Hello,

We run routine testing laboratories for food and medicines and look after our own equipment. We need an integrated liquid chromatograph: solvent pump, cooled autosampler, column oven and UV detector in one bench cabinet. With our partner laboratories we will take about 1,500 a year.

Each place on our benches is 460 mm wide and 560 mm deep. With its doors shut and without bottles, the instrument may stand 800 mm high. Two people carry it in, so it must stay under 65 kg. Five full litre bottles (80 N) stand on top. The rooms reach 30 °C at 50 % humidity. Supply is 230 V through a C14 inlet, 600 W at most.

It must blend four solvents and deliver 5 mL/min at 50 MPa. An overnight run needs at least 180 vials, 12 x 32 mm, in removable plates with the standard microplate footprint (127.76 x 85.48 mm), kept at 8 °C. We inject up to 50 microlitres. Traces often follow strong samples, so carry-over must stay below 0.01 %. The oven must take three columns of 250 mm (270 mm over their fittings) and hold any temperature from 10 K below the room to 80 °C. We measure between 200 and 400 nm. All our high-pressure lines are 1/16 inch tube with 10-32 fittings.

Our solvents burn. A leak or vapour must stop the instrument by itself, and it must pass IEC 61010-1.

Our technicians change pump seals, valve seals, needle seals and lamps. They must reach these from the front or top with hand tools, without moving the instrument on the bench.

We understand that you have your own machining, sheet-metal and assembly shops, and regular suppliers for castings, forgings, mouldings, extrusions, springs, rubber, glass, electronics and surface finishing.

Kind regards,
Head of laboratory equipment

# The design

**What fits on 460 by 560**

The brief asks for four machines in one bench place. The hardest loads are 50 MPa in the liquid path, and an 80 °C oven next to an 8 °C sample chamber.

Side by side, a sampler bay of 283 mm, a pump plate of 272 mm and an oven front of 125 mm make 680 mm. So I stack them. The left bay has the pump at the bottom, the sampler above it and the detector on top. The oven stands upright along the right side, with the two rotary valves under it. Pump and valves stand low, and all boards but the detector's preamplifier stand behind a steel splash wall. The cabinet is 410 mm wide.

The frame is 1.5 mm steel. It takes some 2.2 m² of sheet, so 2 mm would add 2.2 x 0.5 x 7.85 = 8.6 kg to an instrument of 58.4 kg and break the 65 kg limit. Folded flanges give the stiffness.

**Reaching the vials**

At 13.2 mm pitch, a microplate footprint holds 6 x 9 = 54 vials. Three plates give 162, too few, so there are four, two in each of two drawers. I could move the plates under a fixed needle, but two plates end to end are 256 mm long and would sweep 511 mm. With the 54 mm front and 33 mm for the boards, that exceeds 560 mm. So the plates stand still and the needle moves in x, y and z.

From the injection port to the farthest vial is 221 mm in x and 253 mm in y. The axes travel 230 and 280 mm. Both use 12 mm ball rails and belts on 20-tooth pulleys of 6.37 mm pitch radius:

- Y: 0.42 N m / 6.37 mm = 66 N at standstill. I count on 26 N at speed. About 2.1 kg at 5 m/s² needs 10.5 N plus friction.
- X: 0.26 N m gives 41 N, and I count on 20 N. About 0.6 kg needs 3 N.
- Z: a lead-screw stepper with 4 mm lead, counted at 50 N. The port's spring and the vial foot's spring together ask at most 46 N. There is no brake: the slide's 1 N turns the screw with only 1 x 4 / 2π = 0.6 N mm. But if a stop cuts the drives with the needle in the port, the springs lift it with 41 N, or 26 N mm. Whether friction and the motor's detent hold that until the pressure has gone must be worked out, or a brake added.

The sprung foot stops 1.6 mm above the caps and holds a vial down while the needle leaves it. At its working dip of 70 mm the needle's tip is 1.6 mm above the glass. The end stop lies 2 mm lower, so with a false home position the needle could touch: a stiffer lower end pad, 1 mm higher, must prevent this.

Flat cables roll in one lane along each horizontal axis. The sample line follows the head through two coils of 0.5 mm capillary.

**Fifty megapascals**

A 2 mm plunger feels 3.14 x 50 = 157 N. A 3.2 mm plunger would let the shaft turn more slowly but load cam and roller with 402 N, so I take 2 mm. Two cams, half a turn apart, each deliver over 270 degrees, so one head still delivers while the other compresses. The motor halves its speed while both deliver. On the steady part a plunger moves 0.733 mm per radian, so 5 mL/min needs 345 rpm at the shaft and 1,040 rpm at the motor, through a 3:1 belt. With its return spring each roller carries about 195 N. Both together ask 2 x 195 x 0.733 / 3 = 95 N mm of a 1.2 N m motor, so a quarter of its rating at speed is enough.

The pressure acts on a 6 mm seal seat: 28.3 x 50 = 1.41 kN on two M4 screws, or 80 MPa in each. Heads, stators and ports are stainless 316. The camshaft is 42CrMo4, hardened, with journals and cams ground about one axis.

A fixed sample loop would leave the needle outside the flow. I send the pump's flow through loop and needle instead, so every run flushes them, and a rinse well washes the outside. The needle must then seal at full pressure. Driving it to a position would make that force depend on tolerances, so the port floats on a spring: 28 N against 0.28 mm² x 50 = 14 N.

In the injection valve, disc springs put 1,720 N on 24.5 mm² of land, which is 70 MPa. Turning takes about 1,720 x 0.35 x 2 mm = 1.2 N m; the geared stepper is counted at 1.7. A 3.2 mm metering plunger with 12.5 mm stroke draws 100 microlitres.

**Cold, heat and light**

Each drawer runs over an aluminium block cooled by a thermoelectric module, with finned sink and fan below the floor. Closed-cell foam shuts the chamber off from the room and the fans' air. Dew drips into a tray and drains.

The oven's inner surface is 0.18 m² behind 12 mm of foam. At 80 °C in a 25 °C room it loses 0.18 x 55 x 0.035 / 0.012 = 29 W through the foam, and the idle cooling module, at some 0.5 W/K, passes nearly as much. The heater gives 150 W, which leaves room for leaks and warm-up. A third thermoelectric module cools the air. An aluminium block carries three column lanes.

A stepper of 0.9 degrees on the grating's axis would jump 24 nm a step. A linear stepper on a 35 mm sine lever moves 0.275 nm a step. One die-cast housing holds lamp house, mirror, slit and cell on dowels. The lamp stands in its own airflow, outside the closed room.

**Making and mending**

At 1,500 a year, the large visible fronts and the liquid trays earn injection moulds; they need draft and even walls. Cabinet sheets are punched and folded, with threads in drawn collars. Small brackets are laser cut. Cooling blocks and the needle slide are sawn from extruded profiles, foams are cut on steel-rule dies, and fluid parts are turned and milled. Motors, rails, bearings, seals, check valves, optics, lamp and power supply are bought.

Moulded spans scatter, so one leg of each bottle rail stands in a slot with 2 mm of give each way.

Base, bulkhead and leak trays come first, then the pump plate, pump and valves. The lower deck and splash wall follow. The sampler, built aside, slides in from the left. The screen's front goes on with the upper deck. Detector, oven, panels, door, the other fronts, drawers, lamp cover and bottle tray close the cabinet.

Magnets hold the pump and valve covers. Two screws free a pump head, three a stator. With the drawers out, the sampler front pulls off and opens the way to the needle seal. The lamp comes out through the top, under the bottle basin and a steel cover.

**Against the brief**

- Size: met with the oven door shut. About 416 mm wide over louvres and screws, 507 mm deep over the mains switch, 714 mm high over the rails. Behind it 53 mm remain for the mains plug and the fans' air.
- Mass: met, 58.4 kg.
- Bottles, 80 N: met by calculation for the lamp's cover, not yet shown for the top plate round it. Over the lamp opening the basin's 3 mm floor alone would span 170 mm and might creep, with solvent standing over the lamp on plastic alone. So a 1.5 mm steel cover of 0.4 kg lies flush in that opening, on four stepped tabs of the top plate; its finger hole is in the corner farthest from the lamp. With all 80 N on it, it bears 80 x 206 / 8 = 2,060 N mm on a section modulus of 64 mm³, or 32 MPa, and sinks about 1 mm. In front of the opening the top plate is an unfolded strip 27 mm wide; its sag must be calculated, or a front flange added.
- Power: met by calculation. The controller never runs heater and oven cooler together; the load is then 20.7 A x 24 V = 497 W, or 552 W from the mains at 90 % efficiency; 600 W would allow 83 %. The inlet is a C14.
- Four solvents: met, by a proportioning valve with four solenoids. 5 mL/min at 50 MPa: met by calculation; 500 rpm would give 7.2.
- Vials: met, 216 in standard footprints. 8 °C: to be tested at 30 °C and 50 % humidity.
- Injection: met, 100 microlitres. Carry-over: to be tested.
- Columns: three fit, 270 mm in 424 mm of height. Temperature range: to be tested at both ends.
- Wavelength: met; the lever reaches 720 nm.
- 10-32 fittings: missed in part. The capillary ports and the pump's outlet valves have them. The M8 unions, the pressure sensor and the sample loop take the same tube, but without this fitting. On the mixer's union a nut would end 5 mm under the sensor, too near for the tube to turn. The sensor's sockets must lie further apart than its capillaries do, for the spanner. The loop's 7 mm posts are too slim for a socket 9 mm deep. Places for mixer and sensor, and larger loop unions with their room beside coils and ceiling, must still be worked out.
- Leaks and vapour: partly met. Leak sensors under pump, valves and flow cell, and vapour sensors in the oven and on the sample chamber's floor, release a stop line that cuts motor drives, heater, coolers, small pumps, solenoids and lamp; the samples then warm up. The lamp is switched through the thermal board, so that the line puts it out without the controller. The brushless fans run on, since they draw vapour out and cool the lamp. Drips in the sample chamber's tray run to waste, and dew would trip a leak sensor there, so that chamber relies on its vapour sensor. For watery leaks, the controller also stops the instrument when the pump's pressure falls below a limit set for each method, since a changing blend alone moves the pressure; a watery drip too small for that goes unsensed until a sensor is found that tells it from dew. Nor does a spill in the bottle basin, or at the rinse pump behind the leak tray, reach a sensor: both places need a drain to one. Whether the open rinse well trips the vapour sensor is to be tested. The response, and IEC 61010-1, are to be tested.
- Service access: met for all four jobs, but bottles, basin and steel cover must come off for the lamp.
- 1,500 a year: the processes suit it. Grinding the cams is the slow step: 3,000 a year, whose hours are still to be reckoned.

Some weak spots stay open. The optical band is about 9 nm by estimate, and the flow cell has no temperature control: do the buyer's methods allow both? The oven door sweeps about 190 mm beyond the right side, into the next bench place, and both sides need free air. With that place taken it can't open fully: can the buyer keep it free for column changes? If not, the door must pull straight off to the front, as the covers do; on a front hinge its side wall would still swing out too far. The boards behind the splash wall are reached from the rear. On the motion boards the bus plug sits on the edge opposite the motor plugs and has another form, since the bus carries the stop line, which a swapped plug could disable.

The model below has neither the missing 10-32 sockets nor a door that pulls off. Release waits for the sockets, for the other changes, sums and tests above and for the buyer's answers.

design.py (build123d, millimetres) builds the pieces and their assembly, and ends with product, the parts list, where each made piece names the folder of its shop programs. Its other words: bodies: what moves as one, the first standing still; joins: how the copies of a body hold; joints: a tree, each at 0 in the pose drawn; stops: copies that meet at the end of a range; couples: gears, screws, belts and cables; followers: pushed along until they touch; springs: their two ends; cables: drawn only; order: each copy with the way it comes from, and how far; show: about six seconds of the product at work; carries: the load of its use; yearly: how many are made in a year; spec: the ratings, loads, sizes and flows of such a product; drives: what moves each axis; tools: tool points with their payload. Part 1 of 7:

FILE: design.py
"""Integrated liquid chromatograph: degasser, twin-plunger pump, XYZ needle sampler, column oven and UV detector in one cabinet."""
import functools
import math

from build123d import *


LEFT, RIGHT, FORE, AFT, DOWN, UP = (-1, 0, 0), (1, 0, 0), (0, -1, 0), (0, 1, 0), (0, 0, -1), (0, 0, 1)
CUT = Mode.SUBTRACT
M3, M4, M5, M6 = 3, 4, 5, 6
CLEAR = {M3: 3.4, M4: 4.5, M5: 5.5}
UNF_10_32 = 4.83  # high-pressure port for 1/16 inch tube
PORT_THREAD, PORT_CORE, PORT_PILOT, PORT_BORE = 5, (4.05, 6.2), (1.6, 11), 0.5  # its core and pilot, each with its depth
PORT_CONE, CONE_NOSE = 40, 2  # the ferrule's seat lies between them: its included angle and its small end
CONE_END = PORT_CORE[1] + (PORT_CORE[0] - CONE_NOSE) / 2 / math.tan(math.radians(PORT_CONE / 2))
PITCH = {M3: 0.5, M4: 0.7, M5: 0.8, M6: 1, 8: 1, 16: 1, UNF_10_32: 0.79}  # the M8 and M16 threads are fine
TAPPING_PILOT = 2.45  # at the mouth
COLLAR_H, STAINLESS_COLLAR_H, CLINCH_HOLE = 1.3, 1.2, {M3: 4.2, M4: 5.4}  # threads in sheet lie in drawn collars or in clinch nuts

# Cabinet
WIDTH, DEPTH, HEIGHT = 410, 500, 605
SHEET = 1.5
FLANGE, LINING = 20, 1
BASE_Z, SKIRT_Z, SKIRT_END = 25, 20, 122
FLOOR_Z = BASE_Z + SHEET
CHASSIS_Y, PANEL_TOP = 54, 600
BULKHEAD_X, SPLASH_Y, REAR_Y = 300, 464, 497
LOWER_DECK_Z, SAMPLER_Z, UPPER_DECK_Z, TOP_Z = 160, 230, 478, 588
SAMPLER_FLOOR = SAMPLER_Z + SHEET
FEET = [(34, 72), (257, 72), (378, 88), (34, 478), (257, 478), (378, 478)]
GRILLE_Y, GRILLE_ZS, GRILLE_L, GRILLE_H, GRILLE_PITCH = 312, (273, 333), 112, 50, 4.6
LOUVRES, LOUVRE_L, LOUVRE_W, LOUVRE_H = [(y, z) for y in (190, 255) for z in (52, 67, 82)], 55, 9, 4
SIDE_PORT, SIDE_PORT_D = (197, 144), 14
INLET, NETWORK = (372, 80), (220, 442)  # x and z on the rear panel
BOARD_HATCH, LAMP_HATCH = ((24, 290), (270, 492)), ((45, 255), (85, 255))  # in the rear panel, and in the top plate under the basin
HATCH_TAB, HATCH_TAB_YS = [(-5, SHEET), (-5, 0), (-3, -SHEET), (4, -SHEET), (4, 0), (-2.4, 0), (-4.4, SHEET)], (93, 247)  # the section of the tabs that carry the lamp's cover, from the hatch's edge
COVER_HOLE, COVER_HOLE_D = (235, 105), 20  # for a finger, far from the lamp

# Fronts
WALL, DRAFT = 3, 0.018  # moulded wall, and its lean over the depth (1 degree)
BAY_W, BEVEL, BEVEL_XS = 283, 10, (12, 258)
FASCIA_Z, SAMPLER_FRONT_Z, PUMP_COVER_Z = (443, HEIGHT), (169, 441), (SKIRT_Z, 167)
FASCIA_GRIP_Z, PUMP_GRIP_Z = (456, 533), (58, 152)
SCREEN_X, SCREEN_Z, SCREEN_W, SCREEN_H = 149, 528, 154, 92
LIGHT_Z, LIGHT_L, LIGHT_H = 596, 198, 7
BUTTON, BUTTON_D, BUTTON_Y = (39, 481), 16, 3.5
SCREEN_BRACKET_Y = 24
WINDOW_X, FRAME_W, FRAME_Z = 135, 243, (179, 434)
OPENING_W, OPENING_Z = 234, (188, 421)
DRAWER_XS, DRAWER_W, DRAWER_Z, DRAWER_BAND_Z, DRAWER_BACK = (78, 192), 108, (268, 324), 250, 30
LABEL, LABEL_L, LABEL_H = (-35, 306), 29, 9
INTAKE_TOP, INTAKE_BACK = 248, 36
TERRACES, TERRACE_R, SLOT_RIBS = [(218, 198), (206, 208), (194, 218)], 4, (-78, -47, 0, 47, 78)  # width and lower edge
TOP_TERRACE, TERRACE_RISE, NOTCH_XS, NOTCH = (180, 228), 1, (-58, 58), (34, 24, 3)  # a notch's mouth, floor and depth
DOOR_X, DOOR_STEP, DOOR_Y, CREASE_X, CORNER_Y = 285, (306, 48), 30, 362, 46
DOOR_Z, MODEL_PANEL_Z = (129, 604), (SKIRT_Z, 127)
GRIP_Z, STRIP_X, STRIP_W = (325, 426), 394, 14
HINGE_Y, HINGE_ZS, HINGE_L, DOOR_SWING = 180, (232, 511), 50, 173.6
SEAM_NOTCH, SEAM_NOTCH_ZS = (2, 12), (137, 213, 468, 552)  # in the right panel's edge, along the door's seam
WALL_SLOT, WALL_SLOTS_AT, WALL_SLOT_PITCH, WALL_SLOT_COUNT = (3, 9), (75, 374), 14, 7  # a column of them behind the window's left edge
MAGNET_D, MAGNET_H, MAGNET_BOSS = 6, 3, (8.6, 5.4)
SAMPLER_MAGNETS = [(x, z) for x in (9.5, 273.5) for z in (215, 428)]
PUMP_MAGNETS = [(x, z) for x in (9.5, 273.5) for z in (58, 130)]
MODEL_MAGNETS = [(x, z) for x in (294, 400) for z in (62, 110)]
DOOR_MAGNETS = [(294, 250), (294, 500)]
DOOR_SIGNAL, FRONT_SIGNAL, RACK_SIGNAL, RACK_MAGNET_Z = (294, 195), (273.5, 195), 24, 264  # magnets that work reed switches through windows in the steel
REED_LOBE = 5  # each magnet stands so far along its reed, over one blade: at the middle the field would cancel
TONGUE_XS, MODEL_TONGUE_XS = (11, 276), (292.5, 399)

# Bottle tray
TRAY_TOP, PANE = 660, 3
RAIL_D, RAIL_SPAN, RAIL_TOP, RAIL_FOOT, RAIL_BEND = 5, 375, 711, 615, 10
FRONT_RAIL_Y, REAR_RAIL_Y, SIDE_RAIL_X, SIDE_RAIL_Y = 49, 491, 8, 273
SOCKET_TOP, RETURN_Y = 642, 94
RAIL_GIVE, TRAY_SCREW_GIVE = 2, 0.5  # each way, in the slot for one leg of each rail and in the basin's two screw slots
TRAY_RIB_YS, TRAY_RIB_W, RIM_SEAM = (110, 452), 6, (1.5, 0.6)
BASIN_PEGS = [(x, y) for x in (35, WIDTH - 35) for y in (110, 440)]
BASIN_PEG_HOLE = 9.5  # in the top plate, with room for the basin's shrinkage

# Sampler
NEEDLE_X, NEEDLE_Y, NEEDLE_TIP = 266, 72, 329
X_TRAVEL, Y_TRAVEL, Z_TRAVEL, DRAWER_TRAVEL = 230, 280, 72, 300
OVERRUN = 2  # from the injection port to the end pads, so that the needle can be taught to it both ways
X_RANGE, Y_RANGE = (OVERRUN - X_TRAVEL, OVERRUN), (-OVERRUN, Y_TRAVEL - OVERRUN)
X_MIDDLE, Y_MIDDLE = sum(X_RANGE) / 2, sum(Y_RANGE) / 2
NEEDLE_D, NEEDLE_DIP, FOOT_DROP = 1.2, 70, 33.5  # at that dip the needle has pushed its sprung port down 2; the foot stops over the caps
LEDGE_Z, LEDGE_W, Y_RAIL_XS = 300, 26.5, (18, 283)
RAIL_12 = dict(width=12, height=8, top=13, block_w=27, block_l=35, pitch=25, holes=(15, 20), sink=4.5)
RAIL_9 = dict(width=9, height=6.5, top=10, block_w=20, block_l=30, pitch=20, holes=(10, 15), sink=3.5)
PAD_D, PAD_H, FLAG_D, FLAG_HOLE, MOTOR_PILOT = 8, 9, 3, 2.98, 22.2
LEAD_SCREW_Y, CARRIAGE_Y, CARRIAGE_T = 20, 44, 6  # behind the needle
WEB_Y = CARRIAGE_Y + CARRIAGE_T + RAIL_12["top"]
Y_BLOCK_Y, X_BELT_Y, Y_CLAMP_Y = WEB_Y + 22, WEB_Y + 25, WEB_Y + 11
BRIDGE_T, BRIDGE_FLANGE, BRIDGE_X, BRIDGE_Z = 2, 46.5, (3.5, 298), (LEDGE_Z + RAIL_12["top"], 395)
X_RAIL_Z, Z_BLOCK_Z, CARRIAGE_Z, HEAD_PLATE_T = 365, 410, (315, 433), 5
HEAD_TOP = CARRIAGE_Z[1] + HEAD_PLATE_T
SHELF_Z, FOOT_ROD, FOOT_Z, FOOT_H, CLAMP_BOLTS = (380, 390), (-8, -6), 323.5, 8, (6, 18)
FOOT_ROD_D, FOOT_GUIDE, ROD_RELIEF, CLIP_ROOT, CLIP_GROOVE, CLIP_ZS, NUT_BOLTS = 4, 4.5, (2.3, 1.1), 3.2, 0.7, (SHELF_Z[1], HEAD_TOP + FOOT_DROP), 16
X_PULLEY_XS, Y_PULLEY_X, Y_PULLEY_YS = (25, 289), 271, (440, 126)
BELT_R, BELT_T, BELT_W, BELT_RISE, BELT_SLOT = 6.11, 0.65, 6, 12.5, 1.5  # 20 teeth of 2 mm pitch
RINSE_Y, OVERFLOW, OVERFLOW_D, PORT_TOP, PORT_FOOT, PORT_SEAT, SLIDE_WALL = NEEDLE_Y + 20, (8, 14), 4, 276, 246, 10, 3  # the overflow from the port
PORT_HALF, WELL_TOP, SPILL_Z = 11, 286.5, 283  # the well washes 24 of the needle; a full vial wets 19
PORT_HEAD, PORT_FLATS, PORT_FLOAT, PORT_CUP, SEAL_FLOOR, SEAL_SEAT = (281, 284), (17, 14), 4.2, (14.5, 267), 260, 262.5  # the head's diameter and flats; the spring's cup: diameter and lower end
DOG, DOG_Z, PORT_KEYWAY, PORT_NUT_NECK = (3.5, 4, 3), 259.5, (3.6, 3.7), 22  # a DIN 922 screw's dog, thread and tip; the keyway's width and floor; the nut's hexagon hangs under the floor
FOOT_CUP = (11.5, 7)  # for the spring, in the slide
FOOT_BOSS, FOOT_GROOVE, FOOT_SEAT = 9, 15, FOOT_Z + 3  # in the foot the spring stands in a groove, round the rod's boss
RACK_Y, RACK_Z, TRAY_T, TRAY_END, CATCH_Y, CATCH_NOTCH = 207, 254, 1.2, 358, 125, (336, 344)  # a drawer that hangs on its notches is lifted to come out
PLATE_L, PLATE_W, VIAL_PITCH, VIAL_D, VIAL_H = 127.76, 85.48, 13.2, 11.6, 32  # ANSI/SLAS microplate footprint, 12 x 32 vials
WELL_FLOOR, PLATE_H, PLATE_FLANGE, A1_CHAMFER, PILOT_D, PILOT_PLAY = 1.2, 20, 2.4, 8, 3, 0.3
PLATE_PITCH = PLATE_L + PILOT_D + 2 * PILOT_PLAY
PLATE_YS = (RACK_Y - PLATE_PITCH / 2, RACK_Y + PLATE_PITCH / 2)
GUIDE_L, GUIDE_H, GUIDE_LIP, GUIDE_FLARE, COOLER_LEAD = 304, 17, 12.3, 60, (3, 5.2)
COOLER_W, COOLER_L, STEM_W, PELTIER, PELTIER_T = 113, 262, 50, 40, 4
SINK_W, SINK_L, SINK_BOLTS, COOLER_BOLTS = 76, 150, (-60, 60), (-111, -32, 32, 111)
SINK_BASE, FIN_COUNT, FIN_T, FIN_H, FLOOR_FOAM = 10, 20, 0.6, 46, 10  # 0.28 m2 in a duct: 0.2 K/W
COLD_BLOCK_T, GAP_PAD, PAD_GAP = 9.2, 1, 0.8  # the pad takes up the scatter of the stack
CLAMP_DISC, CLAMP_DISC_H = (8, 3.2, 0.5), 0.55  # two in series under each clamp screw, pressed from 0.7: 700 N on a module
CURB_H, STEM_FOAM, STEM_LAP, STEM_PAD = 4, 12, 8, 3
SINK_Z, DUCT_YS, DUCT_BOLTS, CEILING_FOAM = SAMPLER_Z - FLOOR_FOAM, (RACK_Y + SINK_L / 2, SPLASH_Y - 1.6), (300, 440), 3
SAMPLER_POSTS, POST_D, POST_PEG = [(12, 100), (33, 400), (270, 200)], 10, 5
RIBBON_X, RIBBON_Y, RIBBON_RISE, RIBBON_PITCH, ARM_Z, ARM_T = 287, 101.2, 3.2, 2.4, 262, 2  # the flat cables roll in one lane along each axis
COIL_WIRE, LONG_COIL_D, SHORT_COIL_D, LOOP_POST = 0.5, 26, 14, (7, 20)
DRAINS = [(x, y) for x in (32, 238) for y in (76, RACK_Y, 338)]
CHANNEL_HOLE = 3.7  # for the drain channel's M3 screws, with room for its shrinkage
LIP_Y, SILL_FOAM, DRAWER_SEAL, DRAWER_WAY, SEAM_FOAM, WALL_FOAM = 56, 10, 6, (101, 252.5, 302), 3, 6  # what shuts the cold chamber off from room and fans; a drawer's way: width, bottom and top
RACK_LEADS = [(114, 256), (184, 252), (124, 258), (156, 260), (134, 260), (140, 255)]  # x and z in the splash wall: two reeds, two probes, Y home, vapour
DUCT_FANS, LAMP_FAN, LAMP_VENT_Y = [(x, 190) for x in DRAWER_XS], (250, 540), 160
WALL_FANS = [*DUCT_FANS, LAMP_FAN]

# Pump bay
PUMP_PLATE_Y, PUMP_X, PUMP_Y, PUMP_Z, PUMP_FOOT_T = 116, 170, 182, 79.5, 2
PLUNGER_XS, STROKE, CAM_W, PLUNGER_D, FOLLOWER_D = (-22.5, 22.5), 3.2, 12, 2, 16
CAM_PITCH_R, CAM_RISE, CAM_RAMP, CAM_PHASES = 17.5, 270, 20, (135, 315)  # to the roller's middle at half stroke; degrees of delivery, of each of its ramps, and of each cam as drawn
INDEX_SPIGOT, INDEX_Z, INDEX_T, INDEX_PLAY = (10, 3, 0.8), 54.5, 1, 0.05  # the spigot's diameter, flat and height: the flat clocks the disc to the cams within a degree
ROLLER_D, ROLLER_W, ROLLER_PIN, BUSH = 13, 5, (4, 14), (18, 9, 29)  # a 624 bearing; the bush's seat, and its ends behind the body's front
FOLLOWER_ENDS, FOLLOWER_SLOT, KEYWAY, PLUNGER_FOOT = (-3.5, 36.5), (5.2, 7), (3.1, 11.5, 5.5), 2  # from the roller's middle; the keyway's width, middle and floor
PUMP_HALF, PUMP_FRONT, PUMP_BACK, PUMP_H = 45, 62, 41, 52
PUMP_MOTOR_Y, MOTOR_PLATE_T, HOLDER_L, HEAD_L, HEAD_D, CHECK_Z = 74, 4, 20, 24, 32, 14
CAM_SEAT, CAM_JOURNAL, FOLLOWER_CUP, SEAL_DEPTH, CHAMBER_END = 28, 12.01, (6, 19.5), 3, 19  # the 6001 bearings are tight on the shaft; their outer rings slide in H7, between cap and motor plate
PURGE_D, PURGE_L, PURGE_SEAT, PURGE_THREAD, SPINDLE_THREAD, STEM_GROOVE = 28, 36, 18, 28, (29, 37), (3.3, 23.3, 24.7)  # the groove squeezes a cord of 1 mm by 15%
METER, METER_D, METER_STROKE, METER_L, METER_BORE = (258, 92), 3.2, 12.5, 60, 20
DEGASSER, PROPORTIONER, PURGE, SENSOR, MIXER = (36, 88), (92, 98), (170, 124), (218, 131), (227, 76)
HEAD_BOLTS, RINSE_Z, MOUNT_H, GROOVE_W, GROOVE_DEPTH = 22, 11, 25, 0.5, 0.3
SEAT_GASKET = (6.9, 1, 0.8)  # PEEK, shut in under each M8 nose: 5 N m put 3 kN on it, 90 MPa against 50 of pressure
RINSE_THREAD, RINSE_FLOOR, RINSE_FERRULE = 8.5, 10, (4.8, 2)  # a flat-bottomed M6 port; the ferrule stands out of its nut and bears on the floor
DEGASSER_PORTS = [(x, y) for x in (-7, 7) for y in (-26, -13, 0, 13, 26)]
PUMP_PLATE_WAYS = [(70, 136), (245, 134), (120, 52)]
SMALL_PUMPS, SPOUT_END, WASTE_DRAIN = [(50, 330), (250, 330)], BASE_Z - 5, (215, 80)
VALVE_PLATE_Y, VALVE_PLATE_T, VALVES, VALVE_D, VALVE_L, VALVE_BOLTS = 138, 2, [(372, 101), (329, 66)], 46, 44, 35
LEAK_TRAY = dict(xs=(10, 280), ys=(61, PUMP_PLATE_Y - 1), sump=(130, 160), fall=0.06, spouts=[(185, 80), WASTE_DRAIN])  # each floor falls to its sensor, and spills into the first spout beyond
VALVE_TRAY = dict(xs=(304, 406), ys=(62, VALVE_PLATE_Y - 2), sump=(308, 340), fall=0.16, spouts=[(355, 75)])
TRAY_RIM, TRAY_WALL, MANIFOLD_Z, SENSOR_Y, SENSOR_PEG = 41, 2, (35, 47), 72, 3
SPOUTS = LEAK_TRAY["spouts"] + VALVE_TRAY["spouts"]
GROOVE_R, PORT_TILT, FIRST_PORT, NUT_NECK = 2, 30, 15, 14  # long nuts stand clear of each other, for the spanner
VALVE_WAY, VALVE_RECESS, VALVE_SOCKET, FORK, CROSS_PIN_Z = 13, (25.1, 14), (8, 17.5), (3.1, 8, 14), 11.5  # the fork's width and its ends
INJECTION_TURN, SELECTOR_TURN, STOP_R = 60, 300, 10  # each valve finds its zero on a stop pin
ROTOR_D, LAND_D, LAND_H, SHAFT_COLLAR = 22, 6, 0.5, 32.5
DISC_T, DISC_H = 0.9, 1.075  # two nested pairs put 1720 N on 24.5 mm2 of land: 70 MPa, and 1.2 N m at a friction of 0.35
DISC_PAIR = DISC_H + DISC_T
BEARING_Z = SHAFT_COLLAR - 2 * DISC_PAIR - 9
SPRING_SEAT = -5.2  # the plunger spring stands on a washer, which shuts the rinse seal in
HEAD_SPIGOT, HOLDER_WAY, HOLDER_CUP, METER_THREAD_END, PURGE_WAY, SPINDLE_RELIEF = (16, 2), 3, (8, -1), -21, (2, 11), (4.6, 2.5)
SUPPLY, FUSES, EARTH = (380, 150), (385, 318), (380, 440)  # y and z on the bulkhead; x and y on the base

# Oven
FOAM, SKIN_T, DOOR_SEAL, SEAL_GAP = 12, 1, (14, 4), 3  # the door's foam lies behind a skin, whose hollow seal is pressed from 4 to 3
SKIN_X, SKIN_Y, SKIN_LEFT = WIDTH - SHEET - FOAM, CHASSIS_Y + SHEET + FOAM, BULKHEAD_X + 6
OVEN_Z, OVEN_Y, OVEN_RIGHT = (130, 584), (SKIN_Y + SKIN_T + SEAL_GAP, 196), SKIN_X - SKIN_T - SEAL_GAP
LINER_Y, LINER_Z = (OVEN_Y[0], OVEN_Y[1] - FOAM), (OVEN_Z[0] + SHEET + FOAM, OVEN_Z[1] - SHEET - FOAM)
OVEN_X = BULKHEAD_X + SHEET + FOAM
LINER_T, OVEN_BLOCK_Y, OVEN_BLOCK_Z, OVEN_BLOCK_L, COLUMN_PITCH = 1.5, 118, 330, 340, 24
OVEN_FAN, OVEN_FAN_HOLE, OVEN_COOLER, OVEN_FLOOR_WAY = (357, 528), 61, (355, 303), (345, 90)
OVEN_LEDGE, COLD_SINK, SHROUD_DEPTH = 60, (50, 120, 5), SINK_BASE + FIN_H + 4  # the ledge carries the sensors beside the three column lanes
PELTIER_WAY = (14, 90)  # where the module's lead passes the case
OVEN_DUCT_D, OVEN_DUCT_END, OVEN_DUCT_EYE, OVEN_DUCT_WAY = 20, 205, 42, (327, 510)  # the wheel draws through the eye and blows down the duct, over heater and cold sink
OVEN_DUCT_BOLTS, HEATER, HEATER_SIZE = [(340, 230), (382, 230), (382, 488), (323, 543)], (364, 426), (46, 96, 18)

# Detector, from the middle of its housing's underside
OPTICS_AT, OPTICS_L, OPTICS_W, OPTICS_H, OPTICS_WALL = (150, 170), 200, 160, 62, 4
LAMP, MIRROR, SLIT, GRATING, CELL = (-67, 52), (18, 48), (-11.5, 14), (-48, -28), (45, -28)
CELL_HALF, CELL_FOOT, LIGHT_PATH, GASKET_T, SILICA_T, CELL_PORT_L, REFERENCE_DROP, HOOD_T = 9, 5, 10, 0.5, 2, 16, 9, 12  # the reference beam passes under the liquid
SPLITTER, SPLITTER_HOLDER_T, EXIT_STOP = 5, 6.5, 0.8  # a prism behind the exit stop parts the reference from the measuring beam
SLIT_W, SLIT_H, SLIT_HALF, RIB_Y, SLIT_FOAM = 0.6, 12, 30, 22.7, 8  # with the exit stop, a band of 9 nm
FILTER, FILTER_WAY, PREAMP_WAY = (-2, CELL[1]), (-2, -60), (CELL[0] + 19.5, CELL[1] - 20)
OPTICS_FEET, OPTICS_RISE = [(-88, -40), (-20, 66), (88, 50), (8, -68)], 5
RIB_T, RIB_DRAFT, LAMP_RIB_X, WET_RIB_X = 4.6, 1.1, -36.5, 21.5  # the lamp stands outside one rib, in the fan's air, and the wet cell outside another, behind a window
WET_WINDOW, WET_VENTS, SUMP_Z, CELL_DRAIN, DRAIN_STUB, DRAIN_WAY = (12, 8), (-55, CELL[1], -1), 2.5, (-14, 4.5), (6, 4, 12), (10, 300, 392, 52)  # the drain in the housing's wall; its tube's holes, its y in the bulkhead, its x and z in the valve plate
LAMP_HOUSE, LAMP_FOOT, LAMP_TOP, LAMP_BOLTS, LAMP_WAY = (48, 35, 30.03), 3, 63.5, 40, 12.5  # over its fins, under them, and its bore
LAMP_GROOVES, LAMP_GROOVE_W, LAMP_TUBE = (13, 18.5, 24, 46, 51.5), 4, (12, 10, 12)  # the tube shuts the beam in, and stands free in the lamp house's port
MIRROR_DOWELS, SLIT_DOWELS, ADJUSTERS = ((-11, 0), (11, 0)), ((-22, -10), (22, -10)), (0, -11)
DOWEL_GIVE, SLIT_SLOT_W = 0.5, 3.2  # the second dowel of mirror and slit plate stands in a slot that points at the first: its give each way, and its width as the laser cuts it
MIRROR_TURN = sum(math.degrees(math.atan2(y - MIRROR[1], x - MIRROR[0])) % 360 for x, y in (LAMP, SLIT)) / 2 - 90
CELL_HATCH, CELL_DOWELS = ((CELL[0] - 21, CELL[0] + 30), (CELL[1] - 32, CELL[1] + 32)), ((6, 17.5), (-6, -17.5))
ZERO_ORDER, GRATING_TURN, GRATING_RANGE = 24.5, 26, (-2, 27)  # the grating's normal from x at 0 nm and as drawn; from the zero order to 720 nm
SINE_ARM, LEVER_Z, LEVER_T, ANCHOR, ANCHOR_NECK = 35, 37, 5, (4, 32), 3  # the wavelength is 43.3 nm for each mm of the anvil
ANVIL_Y, ANVIL_Z, MOTOR_FLAT, FLOOR_ANCHOR = -61, 40, -99, (-88, -61)
BEAM_Z, GRATING_SEAT, GRATING_BORE, GRATING_JOURNAL, LID_BOLTS = 37, 16, 15.99, 7.97, [(-94, -74), (94, -74), (94, 74), (-33, 74), (-94, 19)]

# Boards on the splash wall, x and z
MOTION_BOARDS, THERMAL_BOARD, CONTROLLER = [(82, 320), (220, 320)], (82, 442), (220, 442)
BOARD_L, BOARD_W, BOARD_T, BOARD_HOLES, STANDOFF = 124, 84, 1.6, (114, 74), 6.5
PREAMP_L, PREAMP_W, PREAMP_HOLES, PREAMP_PLUGS = 60, 36, 17, (-20, 21)  # the controller's plug on its upper edge, the leak sensor's on its lower
MOTOR_PLUGS, SENSOR_PLUGS, POWER_PLUG, BUS_PLUG = [-45, -19, 7, 33], [-32, -6, 20, 46], -30, 30  # x on a motion board's edges
THERMAL_PLUGS = {  # x and edge
    "supply": (-46, 1), "left cooler": (-35, 1), "right cooler": (-26, 1), "fan 1": (-17, 1), "fan 2": (-8, 1), "vacuum pump": (1, 1), "rinse pump": (10, 1), "proportioner": (23, 1), "leak": (36, 1), "pressure": (46.5, 1),
    "bus": (-45, -1), "left rack": (-33, -1), "right rack": (-24, -1), "doors": (-15, -1), "fan 3": (-6, -1), "fan 4": (3, -1), "oven cooler": (12, -1), "thermostat": (23, -1), "heater": (40, -1),
}
THERMAL_SOCKETS = {"left sink": (2, 4), "right sink": (10, 4), "oven sink": (18, 4), "air": (26, 4), "valve leak": (34, 4), "gas": (43, 4), "oven fan": (54, 4), "fan 5": (42, 16), "lamp": (60, 10), "chamber gas": (58, 20)}  # upright, x and y

# Ways for cables and tubes
LONG_SLOT, SHORT_SLOT, LANE_SLOT = (82, 16), (58, 16), (16, 12)  # in the splash wall
SLOTS = {LONG_SLOT: [(150, z) for z in (120, 256, 520)], SHORT_SLOT: [(260, 174)], LANE_SLOT: [(RIBBON_X, 235), (WINDOW_X, 196)]}
SMALL_GROMMET, BRIDGE_GROMMET, LINER_GROMMET, LARGE_GROMMET = (14, 10, 18), (16, 12, 21), (20, 15, 25), (30, 24, 35)  # hole, bore and flange
BULKHEAD_WAYS, LOOP_WAY, REAR_WAYS = [(84, 100), (100, 520), (410, 530)], (452, 469), (140, 262, 381)  # y and z; z of the notches behind the splash wall


def about(middle, size):
    return middle - size / 2, middle + size / 2


def grid(xs, ys):
    return [(x, y) for x in xs for y in ys]


def ring(d, count, first=0):
    return [(d / 2 * math.cos(a), d / 2 * math.sin(a)) for a in (math.radians(first + 360 * k / count) for k in range(count))]


def facing(way, point):
    """A place whose z points that way; its x stays along x, or along y if z lies there."""
    return Plane(point, x_dir=AFT if way in (LEFT, RIGHT) else RIGHT, z_dir=way).location


def along_y(point):
    """A place for a rail or belt that runs from front to rear."""
    return Location(point, (0, 0, 90))


# Places of the units
HEAD_AT = Location((NEEDLE_X, NEEDLE_Y, 0))
BRIDGE_AT = Location((0, NEEDLE_Y, 0))
BRIDGE_WAYS = [facing(UP, (100, 99, BRIDGE_Z[1])), facing(FORE, (282, WEB_Y, 328)), facing(DOWN, (239, 87, BRIDGE_Z[0]))]
Y_RAILS = [along_y((x, NEEDLE_Y + Y_BLOCK_Y + Y_MIDDLE, LEDGE_Z)) for x in Y_RAIL_XS]
Y_BLOCKS = [at * Pos(-Y_MIDDLE, 0, 0) for at in Y_RAILS]
X_RAIL = facing(FORE, (NEEDLE_X + X_MIDDLE, NEEDLE_Y + WEB_Y, X_RAIL_Z))
X_BLOCK = X_RAIL * Pos(-X_MIDDLE, 0, 0)
Z_RAIL = HEAD_AT * facing(FORE, (0, CARRIAGE_Y, Z_BLOCK_Z - Z_TRAVEL / 2)) * Rot(0, 0, 90)
Z_BLOCK = Z_RAIL * Pos(Z_TRAVEL / 2, 0, 0)
Y_PADS, X_PADS, Z_PADS = ([rail * Pos(end * (travel + kind["block_l"] + PAD_D) / 2, 0, 0) for rail in rails for end in (-1, 1)] for rails, travel, kind in ((Y_RAILS, Y_TRAVEL, RAIL_12), ([X_RAIL], X_TRAVEL, RAIL_12), ([Z_RAIL], Z_TRAVEL, RAIL_9)))
Y_MOTOR = Location((Y_PULLEY_X, Y_PULLEY_YS[0], SAMPLER_Z), (0, 0, -90))
X_MOTOR = Location((X_PULLEY_XS[0], NEEDLE_Y + X_BELT_Y, BRIDGE_Z[1] - BRIDGE_T), (0, 0, 90))
Z_MOTOR = HEAD_AT * Location((0, LEAD_SCREW_Y, HEAD_TOP), (180, 0, 0))
Y_IDLER = Location((Y_PULLEY_X, Y_PULLEY_YS[1], SAMPLER_FLOOR))
X_IDLER = Location((X_PULLEY_XS[1], NEEDLE_Y + X_BELT_Y, BRIDGE_Z[1]))
Y_PULLEY, X_PULLEY = Y_MOTOR * Pos(0, 0, SHEET + 1), X_MOTOR * Pos(0, 0, BRIDGE_T + 1)
Y_CLAMP = Location((Y_PULLEY_X - BELT_R, NEEDLE_Y + Y_CLAMP_Y, BRIDGE_Z[0]))
X_CLAMP = Location((NEEDLE_X + 3, NEEDLE_Y + X_BELT_Y - BELT_R, CARRIAGE_Z[1]), (0, 0, 90))
Y_CLAMP_DROP, X_CLAMP_DROP = BRIDGE_Z[0] - SAMPLER_FLOOR - BELT_RISE, CARRIAGE_Z[1] - BRIDGE_Z[1] - BELT_RISE
Y_SENSOR = facing(FORE, (60, SPLASH_Y, BRIDGE_Z[1] - BRIDGE_T / 2)) * Rot(0, 0, 90)
X_SENSOR = facing(FORE, (NEEDLE_X + OVERRUN, NEEDLE_Y + WEB_Y, 328)) * Rot(0, 0, 90)
Z_SENSOR = HEAD_AT * facing(FORE, (-20, CARRIAGE_Y, 415))
X_FLAG, Z_FLAG = HEAD_AT * facing(AFT, (0, CARRIAGE_Y, 328)), HEAD_AT * facing(AFT, (-20, CARRIAGE_Y - RAIL_9["top"] - SLIDE_WALL, 415))
RACKS = [Location((x, RACK_Y, RACK_Z)) for x in DRAWER_XS]
DRAWERS = [Location((x, 0, 0)) for x in DRAWER_XS]
GUIDES = [at * Rot(0, 0, turn) for at in RACKS for turn in (0, 180)]
SINKS = [Location((x, RACK_Y, SINK_Z)) for x in DRAWER_XS] + [facing(FORE, (OVEN_COOLER[0], OVEN_Y[1] + SHEET, OVEN_COOLER[1]))]
SINK_PROBE, COLD_SINK_AT = facing(FORE, (0, -SINK_L / 2, -SINK_BASE / 2)), SINKS[2] * Pos(0, 0, PELTIER_T + COLD_BLOCK_T + PAD_GAP)
DUCTS = [Location((x, 0, SINK_Z)) for x in DRAWER_XS]
RIBBON_CLAMPS = [Location((RIBBON_X, 284, SAMPLER_FLOOR)), Location((RIBBON_X, NEEDLE_Y + Y_CLAMP_Y + 12, ARM_Z), (180, 0, 0)),
                 BRIDGE_AT * Location((135, RIBBON_Y, BRIDGE_Z[1]), (0, 0, 90)), HEAD_AT * Pos(0, RIBBON_Y, CARRIAGE_Z[1]) * Rot(0, 0, 90) * Rot(180, 0, 0)]
LOOP_POSTS = [facing(FORE, (NEEDLE_X + X_MIDDLE, SPLASH_Y, HEAD_TOP + LOOP_POST[1])), HEAD_AT * Pos(0, 64, HEAD_TOP), HEAD_AT * facing(DOWN, (7, -6.5, CARRIAGE_Z[1]))]
LOOP_ENDS = [(at * Pos(0, 0, LOOP_POST[1] + rise)).position for at, rise in zip(LOOP_POSTS, (0.1, COIL_WIRE / 2, 0.1))] + [Vector(NEEDLE_X, NEEDLE_Y, SHELF_Z[1] + 6.1)]
PORT_SCREW = facing(FORE, (0, -PORT_HALF, DOG_Z))
STOP_Y = TRAY_END + MAGNET_H + SHEET
SIGNALS = [facing(AFT, (x + RACK_SIGNAL, STOP_Y, RACK_MAGNET_Z)) for x in DRAWER_XS] + [facing(AFT, (x, CHASSIS_Y + SHEET, z)) * Rot(0, 0, 90) for x, z in ((DOOR_SIGNAL[0] - 2, DOOR_SIGNAL[1]), FRONT_SIGNAL)]
REEDS = [at * Pos(REED_LOBE, 0) for at in SIGNALS]
PROBE = facing(AFT, (0, COOLER_L / 2, -5))
PROBE_WAYS = [facing(AFT, (x, STOP_Y, RACK_Z + PROBE.position.Z)) for x in DRAWER_XS]
PORT_NUTS = [facing(DOWN, (0, 0, PORT_FOOT)), facing(DOWN, (0, RINSE_Y - NEEDLE_Y, SAMPLER_FLOOR))]
PUMP_AT = Location((PUMP_X, PUMP_Y, PUMP_Z))
CYLINDERS = [PUMP_AT * facing(FORE, (x, -PUMP_FRONT, 0)) for x in PLUNGER_XS]
PUMP_HEADS = [at * Pos(0, 0, HOLDER_L) for at in CYLINDERS]
PUMP_MOTOR = PUMP_AT * facing(LEFT, (-PUMP_HALF, PUMP_MOTOR_Y, 0)) * Rot(0, 0, 90)
CAM_PULLEY, PUMP_PULLEY = (PUMP_AT * facing(LEFT, (-PUMP_HALF - MOTOR_PLATE_T - 1, y, 0)) for y in (0, PUMP_MOTOR_Y))
INDEX_SENSOR = PUMP_AT * facing(AFT, (INDEX_Z + INDEX_T / 2, -24.5, 0))
MOUNTS = [Location((PUMP_X + x, PUMP_Y + y, FLOOR_Z + PUMP_FOOT_T)) for x, y in grid((-25, 25), (-34, 19))]
METER_AT = facing(FORE, (METER[0], PUMP_PLATE_Y + SHEET, METER[1]))
METER_MOTOR = METER_AT * Location((0, 0, -METER_L), (0, 0, 180))
CHECKS = [at * facing(way, (0, way[1] * 5.5, CHECK_Z)) for at in PUMP_HEADS + [METER_AT] for way in (AFT, FORE)]
PROPORTIONER_PORTS = ring(18, 6, 90)  # four inlets, then an outlet for each head
VALVE_ATS = [facing(FORE, (x, VALVE_PLATE_Y, z)) for x, z in VALVES]
DEGASSER_AT, PROPORTIONER_AT, PURGE_AT, SENSOR_AT, MIXER_AT = (facing(FORE, (x, PUMP_PLATE_Y, z)) for x, z in (DEGASSER, PROPORTIONER, PURGE, SENSOR, MIXER))
OPTICS = Location((*OPTICS_AT, UPPER_DECK_Z + SHEET + OPTICS_RISE))
MIRROR_AT, SLIT_AT, CELL_AT = (OPTICS * Location((*spot, OPTICS_WALL), (0, 0, turn)) for spot, turn in ((MIRROR, MIRROR_TURN), (SLIT, 0), (CELL, 0)))
GRATING_AT = OPTICS * Location((*GRATING, GRATING_SEAT), (0, 0, GRATING_TURN))
SINE_PIN = Rot(0, 0, -90 - ZERO_ORDER) * facing(DOWN, (SINE_ARM, 0, LEVER_Z + LEVER_T))
ANCHORS = [GRATING_AT * SINE_PIN, OPTICS * Pos(*FLOOR_ANCHOR)]
GRATING_MOTOR = OPTICS * facing(RIGHT, (MOTOR_FLAT, ANVIL_Y, ANVIL_Z))
FILTER_AT = OPTICS * Pos(*FILTER, OPTICS_WALL)
LAMP_HOUSE_AT, LAMP_AT, LAMP_DOWELS = OPTICS * Pos(*LAMP), OPTICS * Pos(*LAMP, LAMP_TOP), ring(LAMP_BOLTS, 2, 135)
LAMP_PORT = facing(LEFT, (LAMP_RIB_X + 2, LAMP[1], BEAM_Z))
WET_PORT, DRAIN_PORT = facing(RIGHT, (WET_RIB_X, CELL[1], BEAM_Z)), facing(RIGHT, (OPTICS_L / 2 - 6, *CELL_DRAIN))
DRAIN_Z = (OPTICS * DRAIN_PORT).position.Z
ADJUSTER_PLUG = MIRROR_AT * Pos(*ADJUSTERS, OPTICS_H - OPTICS_WALL + SHEET)
DOWELS = [at * Pos(*spot, -OPTICS_WALL) for at, spots in ((CELL_AT, CELL_DOWELS), (MIRROR_AT, MIRROR_DOWELS), (SLIT_AT, SLIT_DOWELS)) for spot in spots]
LAMP_PINS = [LAMP_HOUSE_AT * Pos(*spot) for spot in LAMP_DOWELS]
CELL_FACES = [facing(way, (way[0] * CELL_HALF, 0, BEAM_Z - OPTICS_WALL)) * Rot(0, 0, turn) for way, turn in ((LEFT, 180), (RIGHT, 0))]
PREAMP_AT = CELL_AT * facing(LEFT, (CELL_HALF + SHEET + HOOD_T + BOARD_T, 0, BEAM_Z - OPTICS_WALL))
LAMP_SUPPLY_AT = Location((150, 350, UPPER_DECK_Z + SHEET))
CHAMBER_GAS_AT = Pos(140, 400, SAMPLER_FLOOR)
LEAK_SENSORS = [Pos(sum(tray["sump"]) / 2, SENSOR_Y, FLOOR_Z + TRAY_WALL) for tray in (LEAK_TRAY, VALVE_TRAY)] + [OPTICS * Pos(80, -2, SUMP_Z)]
OVEN_BLOCK_AT = facing(RIGHT, (OVEN_X + LINER_T, OVEN_BLOCK_Y, OVEN_BLOCK_Z))
CLIPS = [OVEN_BLOCK_AT * Pos(k * COLUMN_PITCH, z, 10) for k in (-1, 0, 1) for z in (-90, 90)]
OVEN_FAN_AT = facing(AFT, (OVEN_FAN[0], OVEN_Y[1] + SHEET, OVEN_FAN[1]))
THERMOSTAT_AT, AIR_PROBE_AT, GAS_SENSOR_AT = (OVEN_BLOCK_AT * Pos(OVEN_LEDGE - 7, z, 10) for z in (110, -115, -155))
HEATER_AT, OVEN_DUCT_AT = (facing(FORE, (x, LINER_Y[1] - LINER_T - y, z)) for (x, z), y in ((HEATER, 0), ((0, 0), OVEN_DUCT_D)))
WALL_FAN_ATS = [facing(FORE, (x, SPLASH_Y + SHEET + 25, z)) for x, z in WALL_FANS]
FANS = [*WALL_FAN_ATS[:2], facing(FORE, (OVEN_COOLER[0], REAR_Y, OVEN_COOLER[1])), SINKS[2] * Location((0, 0, -SHROUD_DEPTH - SHEET), (0, 180, 0)), WALL_FAN_ATS[2]]
BOARDS = [facing(AFT, (x, SPLASH_Y + SHEET + STANDOFF, z)) * Rot(0, 0, turn) for (x, z), turn in zip((*MOTION_BOARDS, THERMAL_BOARD, CONTROLLER), (180, 0, 0, 0))]
SUPPLY_AT = facing(RIGHT, (BULKHEAD_X + SHEET, *SUPPLY)) * Rot(0, 0, 90)
FUSES_AT = facing(RIGHT, (BULKHEAD_X + SHEET, *FUSES))
INLET_AT = facing(AFT, (INLET[0], REAR_Y + SHEET, INLET[1])) * Rot(0, 0, 180)
GRILLES = [facing(RIGHT, (WIDTH, GRILLE_Y, z)) for z in GRILLE_ZS]
HINGES = [Location((WIDTH, HINGE_Y, z)) for z in HINGE_ZS]
LEAN = math.degrees(math.atan(BEVEL / (FASCIA_Z[1] - FASCIA_Z[0])))
SCREEN_AT = Location((SCREEN_X, (SCREEN_Z - FASCIA_Z[0]) * math.tan(math.radians(LEAN)), SCREEN_Z), (90 - LEAN, 0, 0))
LIGHT_AT = facing(FORE, (SCREEN_X, BEVEL + 3.5, LIGHT_Z))
BUTTON_AT = facing(FORE, (BUTTON[0], BUTTON_Y, BUTTON[1]))
CORNER_TURN = math.degrees(math.atan((CORNER_Y - DOOR_Y) / (WIDTH - CREASE_X)))
STRIP_Y = DOOR_Y + (STRIP_X - CREASE_X) * math.tan(math.radians(CORNER_TURN))
GUARD_RAILS = [Location((WIDTH / 2, y, 0)) for y in (FRONT_RAIL_Y, REAR_RAIL_Y)] + [along_y((x, SIDE_RAIL_Y, 0)) for x in (SIDE_RAIL_X, WIDTH - SIDE_RAIL_X)]
POSTS = [tuple((at * Pos(end * RAIL_SPAN / 2, 0, 0)).position)[:2] for at in GUARD_RAILS for end in (-1, 1)]
SLOTTED_POSTS = {spot: at * Pos(RAIL_SPAN / 2, 0, 0) for spot, at in zip(POSTS[1::2], GUARD_RAILS)}  # the right or rear one of each rail


def screws(name, way, points, on=(Location(),)):
    """A set of like screws. Each seat lies under a head, which faces that way; on: the places of the unit that they belong to."""
    return {"name": name, "local": [facing(way, p) for p in points], "seats": [at * facing(way, p) for at in on for p in points]}


def at_z(spots, z):
    return [(x, y, z) for x, y in spots]


def rail_spots(kind, travel):
    count = int((travel + kind["block_l"] - 10) // kind["pitch"]) + 1
    return [((k - (count - 1) / 2) * kind["pitch"], 0) for k in range(count)]


def square(a, b=None):
    return grid(about(0, a), about(0, b or a))


FAN_BOLTS = [(25, 25), (-25, -25)]
B3, C3, C4, B4, T3, S3 = "Button screw M3x", "Cap screw M3x", "Cap screw M4x", "Button screw M4x", "Tapping screw 2.9x", "Set screw M3x"
DECK_YS, JAMB_Y = (85, 260, 440), 64.5  # the front screws in the bulkhead lie ahead of the oven
SCREWS = {  # set screws, and those on pump, gantry and door, go in with thread locker
    "feet": screws(C4 + "12", DOWN, at_z(FEET, BASE_Z - 6)),
    "bulkhead": screws(B3 + "6", UP, [(290, y, FLOOR_Z + SHEET) for y in (100, 260, 440)]),
    "pump plate": screws(B3 + "6", UP, [(x, PUMP_PLATE_Y + 11, FLOOR_Z + SHEET) for x in (75, 150, 228)]),
    "valve plate": screws(B3 + "6", UP, [(x, VALVE_PLATE_Y + 12, FLOOR_Z + VALVE_PLATE_T) for x in (315, 395)]),
    "pump mounts": screws(B4 + "6", DOWN, [(0, 0, -PUMP_FOOT_T)], MOUNTS),
    "pump foot": screws(B3 + "6", UP, at_z([(112, 143), (228, 145), (228, 218)], FLOOR_Z + PUMP_FOOT_T)),
    "small pumps": screws(B3 + "6", UP, [(x, y + dy, FLOOR_Z + 2) for x, y in SMALL_PUMPS for dy in (-40, 40)]),
    "supply": screws(B4 + "5", DOWN, at_z(square(150, 50), -SHEET), [SUPPLY_AT]),
    "fuse block": screws(B3 + "5", UP, at_z(ring(92, 2), 2), [FUSES_AT]),
    "lower deck": screws(B3 + "6", RIGHT, [(BULKHEAD_X + SHEET, y, LOWER_DECK_Z - 10) for y in (JAMB_Y, 290)]),
    "sampler": screws(B3 + "5", RIGHT, [(BULKHEAD_X + SHEET, y, 280) for y in (JAMB_Y, 260, 450)]),
    "sampler posts": screws(B3 + "8", UP, at_z(SAMPLER_POSTS, SAMPLER_FLOOR)),
    "upper deck": screws(B3 + "6", RIGHT, [(BULKHEAD_X + SHEET, y, UPPER_DECK_Z + 12) for y in (JAMB_Y, *DECK_YS[1:])]),
    "splash side": screws(B3 + "6", RIGHT, [(BULKHEAD_X + SHEET, SPLASH_Y + 13, z) for z in (60, 300, 560)]),
    "splash decks": screws(B3 + "6", AFT, [(x, SPLASH_Y + SHEET, z) for x, z in grid((30, 270), (LOWER_DECK_Z - 10, UPPER_DECK_Z + 12))]),
    "top": screws(B3 + "6", UP, [(290, y, TOP_Z + SHEET) for y in (68, 486)]),
    "rear": screws(B3 + "6", AFT, [(x, REAR_Y + SHEET, z) for x, z in grid((50, 205, 360), (BASE_Z + 12, TOP_Z - 10))]),
    "board cover": screws(B3 + "5", AFT, [(x, DEPTH, z) for x, z in grid((40, 160, 280), (BOARD_HATCH[1][0] - 7, BOARD_HATCH[1][1] + 7))]),
    "tray wall": screws(B3 + "8", DOWN, at_z(POSTS[4::2], HEIGHT - WALL)),
    "left": screws(B3 + "6", LEFT, [(0, y, z) for y, z in grid(DECK_YS, (BASE_Z + 12, LOWER_DECK_Z - 10, 280, UPPER_DECK_Z + 12, TOP_Z - 10)) + grid([SPLASH_Y + 13], (100, 380))]),
    "side flanges": screws(B3 + "6", AFT, [(x, DEPTH, z) for x, z in grid((12, WIDTH - 12), (130, 340, 540))]),
    "right front": screws(B3 + "6", FORE, [(398, CHASSIS_Y, BASE_Z + 12)]),
    "right top": screws(B3 + "6", UP, [(398, y, TOP_Z + 2 * SHEET) for y in (225, 400)]),
    "grilles": screws("Thumb screw M3x5", UP, [(GRILLE_L / 2 + 8, 0, 0.8)], GRILLES),
    "screen": screws(T3 + "9.5", AFT, [(x, SCREEN_BRACKET_Y + SHEET, z) for x, z in grid(about(SCREEN_X, 182), (502, 558))]),
    "fascia": screws(B3 + "6", AFT, [(x, CHASSIS_Y + 2 * SHEET, z) for x, z in grid(about(SCREEN_X, 224), (502, 558))]),
    "door": screws(T3 + "9.5", AFT, [(x, CHASSIS_Y + SHEET, z) for x, z in grid((322, 385), (160, 365, 570))]),
    "door skin": screws(B3 + "16", AFT, [(x, SKIN_Y + SKIN_T, z) for x, z in grid((335, 372), (190, 530))]),
    "hinges": screws("Countersunk screw M3x6", RIGHT, [(-SHEET, 9, z) for z in (-15, 15)], HINGES),
    "drawer fronts": screws(T3 + "9.5", AFT, [(x, DRAWER_BACK + TRAY_T, 292) for x in (-28, 28)], DRAWERS),

    "sinks": screws(B3 + "16", UP, [(0, y, FLOOR_FOAM + SHEET) for y in SINK_BOLTS], SINKS[:2]),
    "ducts": screws(B3 + "16", UP, [(0, y, FLOOR_FOAM + SHEET) for y in DUCT_BOLTS], DUCTS),
    "oven sink": screws(B3 + "6", UP, [(0, y, SHEET) for y in SINK_BOLTS], SINKS[2:]),
    "shroud left": screws(B3 + "6", LEFT, [(-SINK_W / 2 - SHEET, y, -SINK_BASE / 2) for y in (-22, 22)], SINKS[2:]),
    "shroud right": screws(B3 + "6", RIGHT, [(SINK_W / 2 + SHEET, y, -SINK_BASE / 2) for y in (-22, 22)], SINKS[2:]),
    "cold sink": screws(C3 + "25", UP, [(0, y, COLD_SINK[2] + 2 * CLAMP_DISC_H) for y in COOLER_BOLTS[1:3]], [COLD_SINK_AT]),
    "coolers": screws(C3 + "35", UP, [(0, y, -3.5) for y in COOLER_BOLTS[1:3]], RACKS),
    "cooler ends": screws(C3 + "25", UP, [(0, y, -3.5) for y in COOLER_BOLTS[::3]], RACKS),
    "guides": screws(C3 + "25", UP, [(COOLER_W / 2 - 3.5, y, GUIDE_H) for y in (-100, 0, 100)], GUIDES),
    "drain": screws(B3 + "6", DOWN, at_z(grid((18, 252), (120, 300)), SAMPLER_Z - 2)),
    "rack stop": screws(B3 + "6", UP, [(x, TRAY_END + 15, SAMPLER_FLOOR + SHEET) for x in (55, 135, 215)]),
    "chamber sensor": screws(B3 + "6", UP, [(0, 0, 1)], [CHAMBER_GAS_AT]),
    "rack reeds": screws(B3 + "6", UP, [(13, 0, 3)], REEDS[:2]),
    "door reeds": screws(B3 + "6", UP, [(13, 0, 3)], REEDS[2:]),
    "port block": screws(B4 + "10", DOWN, [(NEEDLE_X + 13, y, SAMPLER_Z) for y in (NEEDLE_Y, RINSE_Y)]),
    "y rails": screws(C3 + "8", UP, at_z(rail_spots(RAIL_12, Y_TRAVEL)[::2], 3.5), Y_RAILS),
    "x rail": screws(C3 + "8", UP, at_z(rail_spots(RAIL_12, X_TRAVEL)[1::2], 3.5), [X_RAIL]),
    "z rail": screws(C3 + "8", UP, at_z(rail_spots(RAIL_9, Z_TRAVEL)[::2], 3), [Z_RAIL]),
    "y blocks": screws(C3 + "5", UP, at_z(square(*RAIL_12["holes"]), RAIL_12["top"] + BRIDGE_T), Y_BLOCKS),
    "x block": screws(C3 + "6", UP, at_z(square(*RAIL_12["holes"]), RAIL_12["top"] + 3), [X_BLOCK]),
    "z block": screws(C3 + "6", UP, at_z(square(*RAIL_9["holes"]), RAIL_9["top"] + SLIDE_WALL), [Z_BLOCK]),
    "y motor": screws(B3 + "5", UP, at_z(square(31), SHEET), [Y_MOTOR]),
    "x motor": screws(B3 + "6", UP, at_z(square(31), BRIDGE_T), [X_MOTOR]),
    "z motor": screws(B3 + "8", UP, at_z(square(31), HEAD_PLATE_T), [Z_MOTOR]),
    "y idler": screws(B4 + "6", DOWN, [(0, 0, -SHEET)], [Y_IDLER]),
    "x idler": screws(B4 + "6", DOWN, [(0, 0, -BRIDGE_T)], [X_IDLER]),
    "y pulley": screws(S3 + "6", FORE, [(0, -8, 3.5)], [Y_PULLEY]),
    "x pulley": screws(S3 + "6", FORE, [(0, -8, 3.5)], [X_PULLEY]),
    "y clamp": screws(C3 + "8", UP, [(-2, y, BRIDGE_T) for y in CLAMP_BOLTS], [Y_CLAMP]),
    "x clamp": screws(C3 + "12", UP, [(-2, y, HEAD_PLATE_T) for y in CLAMP_BOLTS], [X_CLAMP]),
    "y belt": screws(S3 + "6", LEFT, [(-BELT_T - 6, 0, -Y_CLAMP_DROP)], [Y_CLAMP]),
    "x belt": screws(S3 + "6", LEFT, [(-BELT_T - 6, 0, -X_CLAMP_DROP)], [X_CLAMP]),
    "ribbon arm": screws(B3 + "8", RIGHT, [(3 + ARM_T, 12, ARM_Z - BRIDGE_Z[0] + z) for z in (9, 18)], [Y_CLAMP]),
    "floor ribbon": screws(B3 + "6", DOWN, [(-11, 0, -SHEET)], RIBBON_CLAMPS[:1]),
    "arm ribbon": screws(B3 + "6", DOWN, [(-11, 0, -ARM_T)], RIBBON_CLAMPS[1:2]),
    "bridge ribbon": screws(B3 + "6", DOWN, [(-11, 0, -BRIDGE_T)], RIBBON_CLAMPS[2:3]),
    "head ribbon": screws(B3 + "10", DOWN, [(-11, 0, -HEAD_PLATE_T)], RIBBON_CLAMPS[3:]),
    "head plate": screws(C3 + "12", UP, [(x, CARRIAGE_Y + CARRIAGE_T / 2, HEAD_TOP) for x in (-15, 7)], [HEAD_AT]),
    "lead nut": screws(C3 + "14", DOWN, [(x, LEAD_SCREW_Y, SHELF_Z[0]) for x in about(0, NUT_BOLTS)], [HEAD_AT]),
    "y sensor": screws(B3 + "6", UP, [(0, 7, 2.5)], [Y_SENSOR]),
    "x sensor": screws(B3 + "6", UP, [(0, 7, 2.5)], [X_SENSOR]),
    "z sensor": screws(B3 + "6", UP, [(0, 7, 2.5)], [Z_SENSOR]),
    "index sensor": screws(B3 + "6", UP, [(0, 7, 2.5)], [INDEX_SENSOR]),
    "motor plate": screws(C4 + "10", LEFT, [(-PUMP_HALF - MOTOR_PLATE_T, y, z) for y, z in grid([-36], (-18, 18)) + grid([34], (-9, 9))], [PUMP_AT]),  # all clear of the pulleys
    "bearing cap": screws(B4 + "8", RIGHT, [(PUMP_HALF + SHEET, y, z) for y, z in grid((-15, 18), (-18, 18))], [PUMP_AT]),
    "pump motor": screws(C4 + "10", DOWN, at_z(square(47.14), -5), [PUMP_MOTOR]),
    "cam pulley": screws(S3 + "6", FORE, [(0, -10.5, 3.5)], [CAM_PULLEY]),
    "pump pulley": screws(S3 + "6", RIGHT, [(9.5, 0, 3.5)], [PUMP_PULLEY]),
    "index disc": screws(B4 + "8", RIGHT, [(INDEX_Z + INDEX_T + 1, 0, 0)], [PUMP_AT]),
    "holders": screws(C4 + "25", UP, at_z(ring(27, 2, 50), HOLDER_L - 4.5), CYLINDERS),
    "heads": screws(C4 + "30", UP, at_z(ring(HEAD_BOLTS, 2), HEAD_L), PUMP_HEADS),
    "metering head": screws(C4 + "30", UP, at_z(ring(HEAD_BOLTS, 2), HEAD_L), [METER_AT]),
    "metering motor": screws(C3 + "65", UP, at_z(square(31), SHEET), [METER_AT]),
    "valve motors": screws(C4 + "55", UP, at_z(ring(VALVE_BOLTS, 2, 135), VALVE_L), VALVE_ATS),
    "stators": screws(C4 + "16", UP, at_z(ring(VALVE_BOLTS, 3, 45), VALVE_L + 7), VALVE_ATS),
    "degasser": screws(B3 + "6", UP, at_z(grid([0], (-41, 41)), 0), [DEGASSER_AT]),
    "front units": screws(B3 + "6", DOWN, at_z(ring(14, 2), -SHEET), [PROPORTIONER_AT, PURGE_AT, SENSOR_AT]),
    "mixer": screws(B3 + "6", DOWN, at_z(grid([6], (-12, 12)), -SHEET), [MIXER_AT]),
    "oven case": screws(B3 + "5", RIGHT, [(BULKHEAD_X + 2 * SHEET, OVEN_Y[1] + 12, z) for z in (190, 440, 550)]),
    "oven block": screws(B3 + "30", UP, at_z(square(2 * COLUMN_PITCH, 286), 10), [OVEN_BLOCK_AT]),  # beyond the columns' ends
    "clips": screws(B3 + "6", UP, [(0, 0, 0.5)], CLIPS),
    "oven sensors": screws(B3 + "6", UP, [(0, 0, 1)], [THERMOSTAT_AT, GAS_SENSOR_AT]),
    "heater": screws(B3 + "6", UP, at_z(ring(HEATER_SIZE[1] + 10, 2, 90), 2), [HEATER_AT]),
    "oven duct": screws(C3 + "25", UP, at_z(OVEN_DUCT_BOLTS, LINER_T), [OVEN_DUCT_AT]),
    "oven fan": screws(B3 + "6", UP, at_z(ring(80, 2, 45), SHEET), [OVEN_FAN_AT]),
    "sink fan": screws(C3 + "30", UP, at_z(FAN_BOLTS, 25), FANS[3:4]),
    "wall fans": screws(C3 + "30", DOWN, at_z(FAN_BOLTS, 0), WALL_FAN_ATS),
    "rear fan": screws(C3 + "30", DOWN, at_z(FAN_BOLTS, -SHEET), FANS[2:3]),
    "optics": screws(C3 + "12", UP, at_z(OPTICS_FEET, OPTICS_WALL), [OPTICS]),
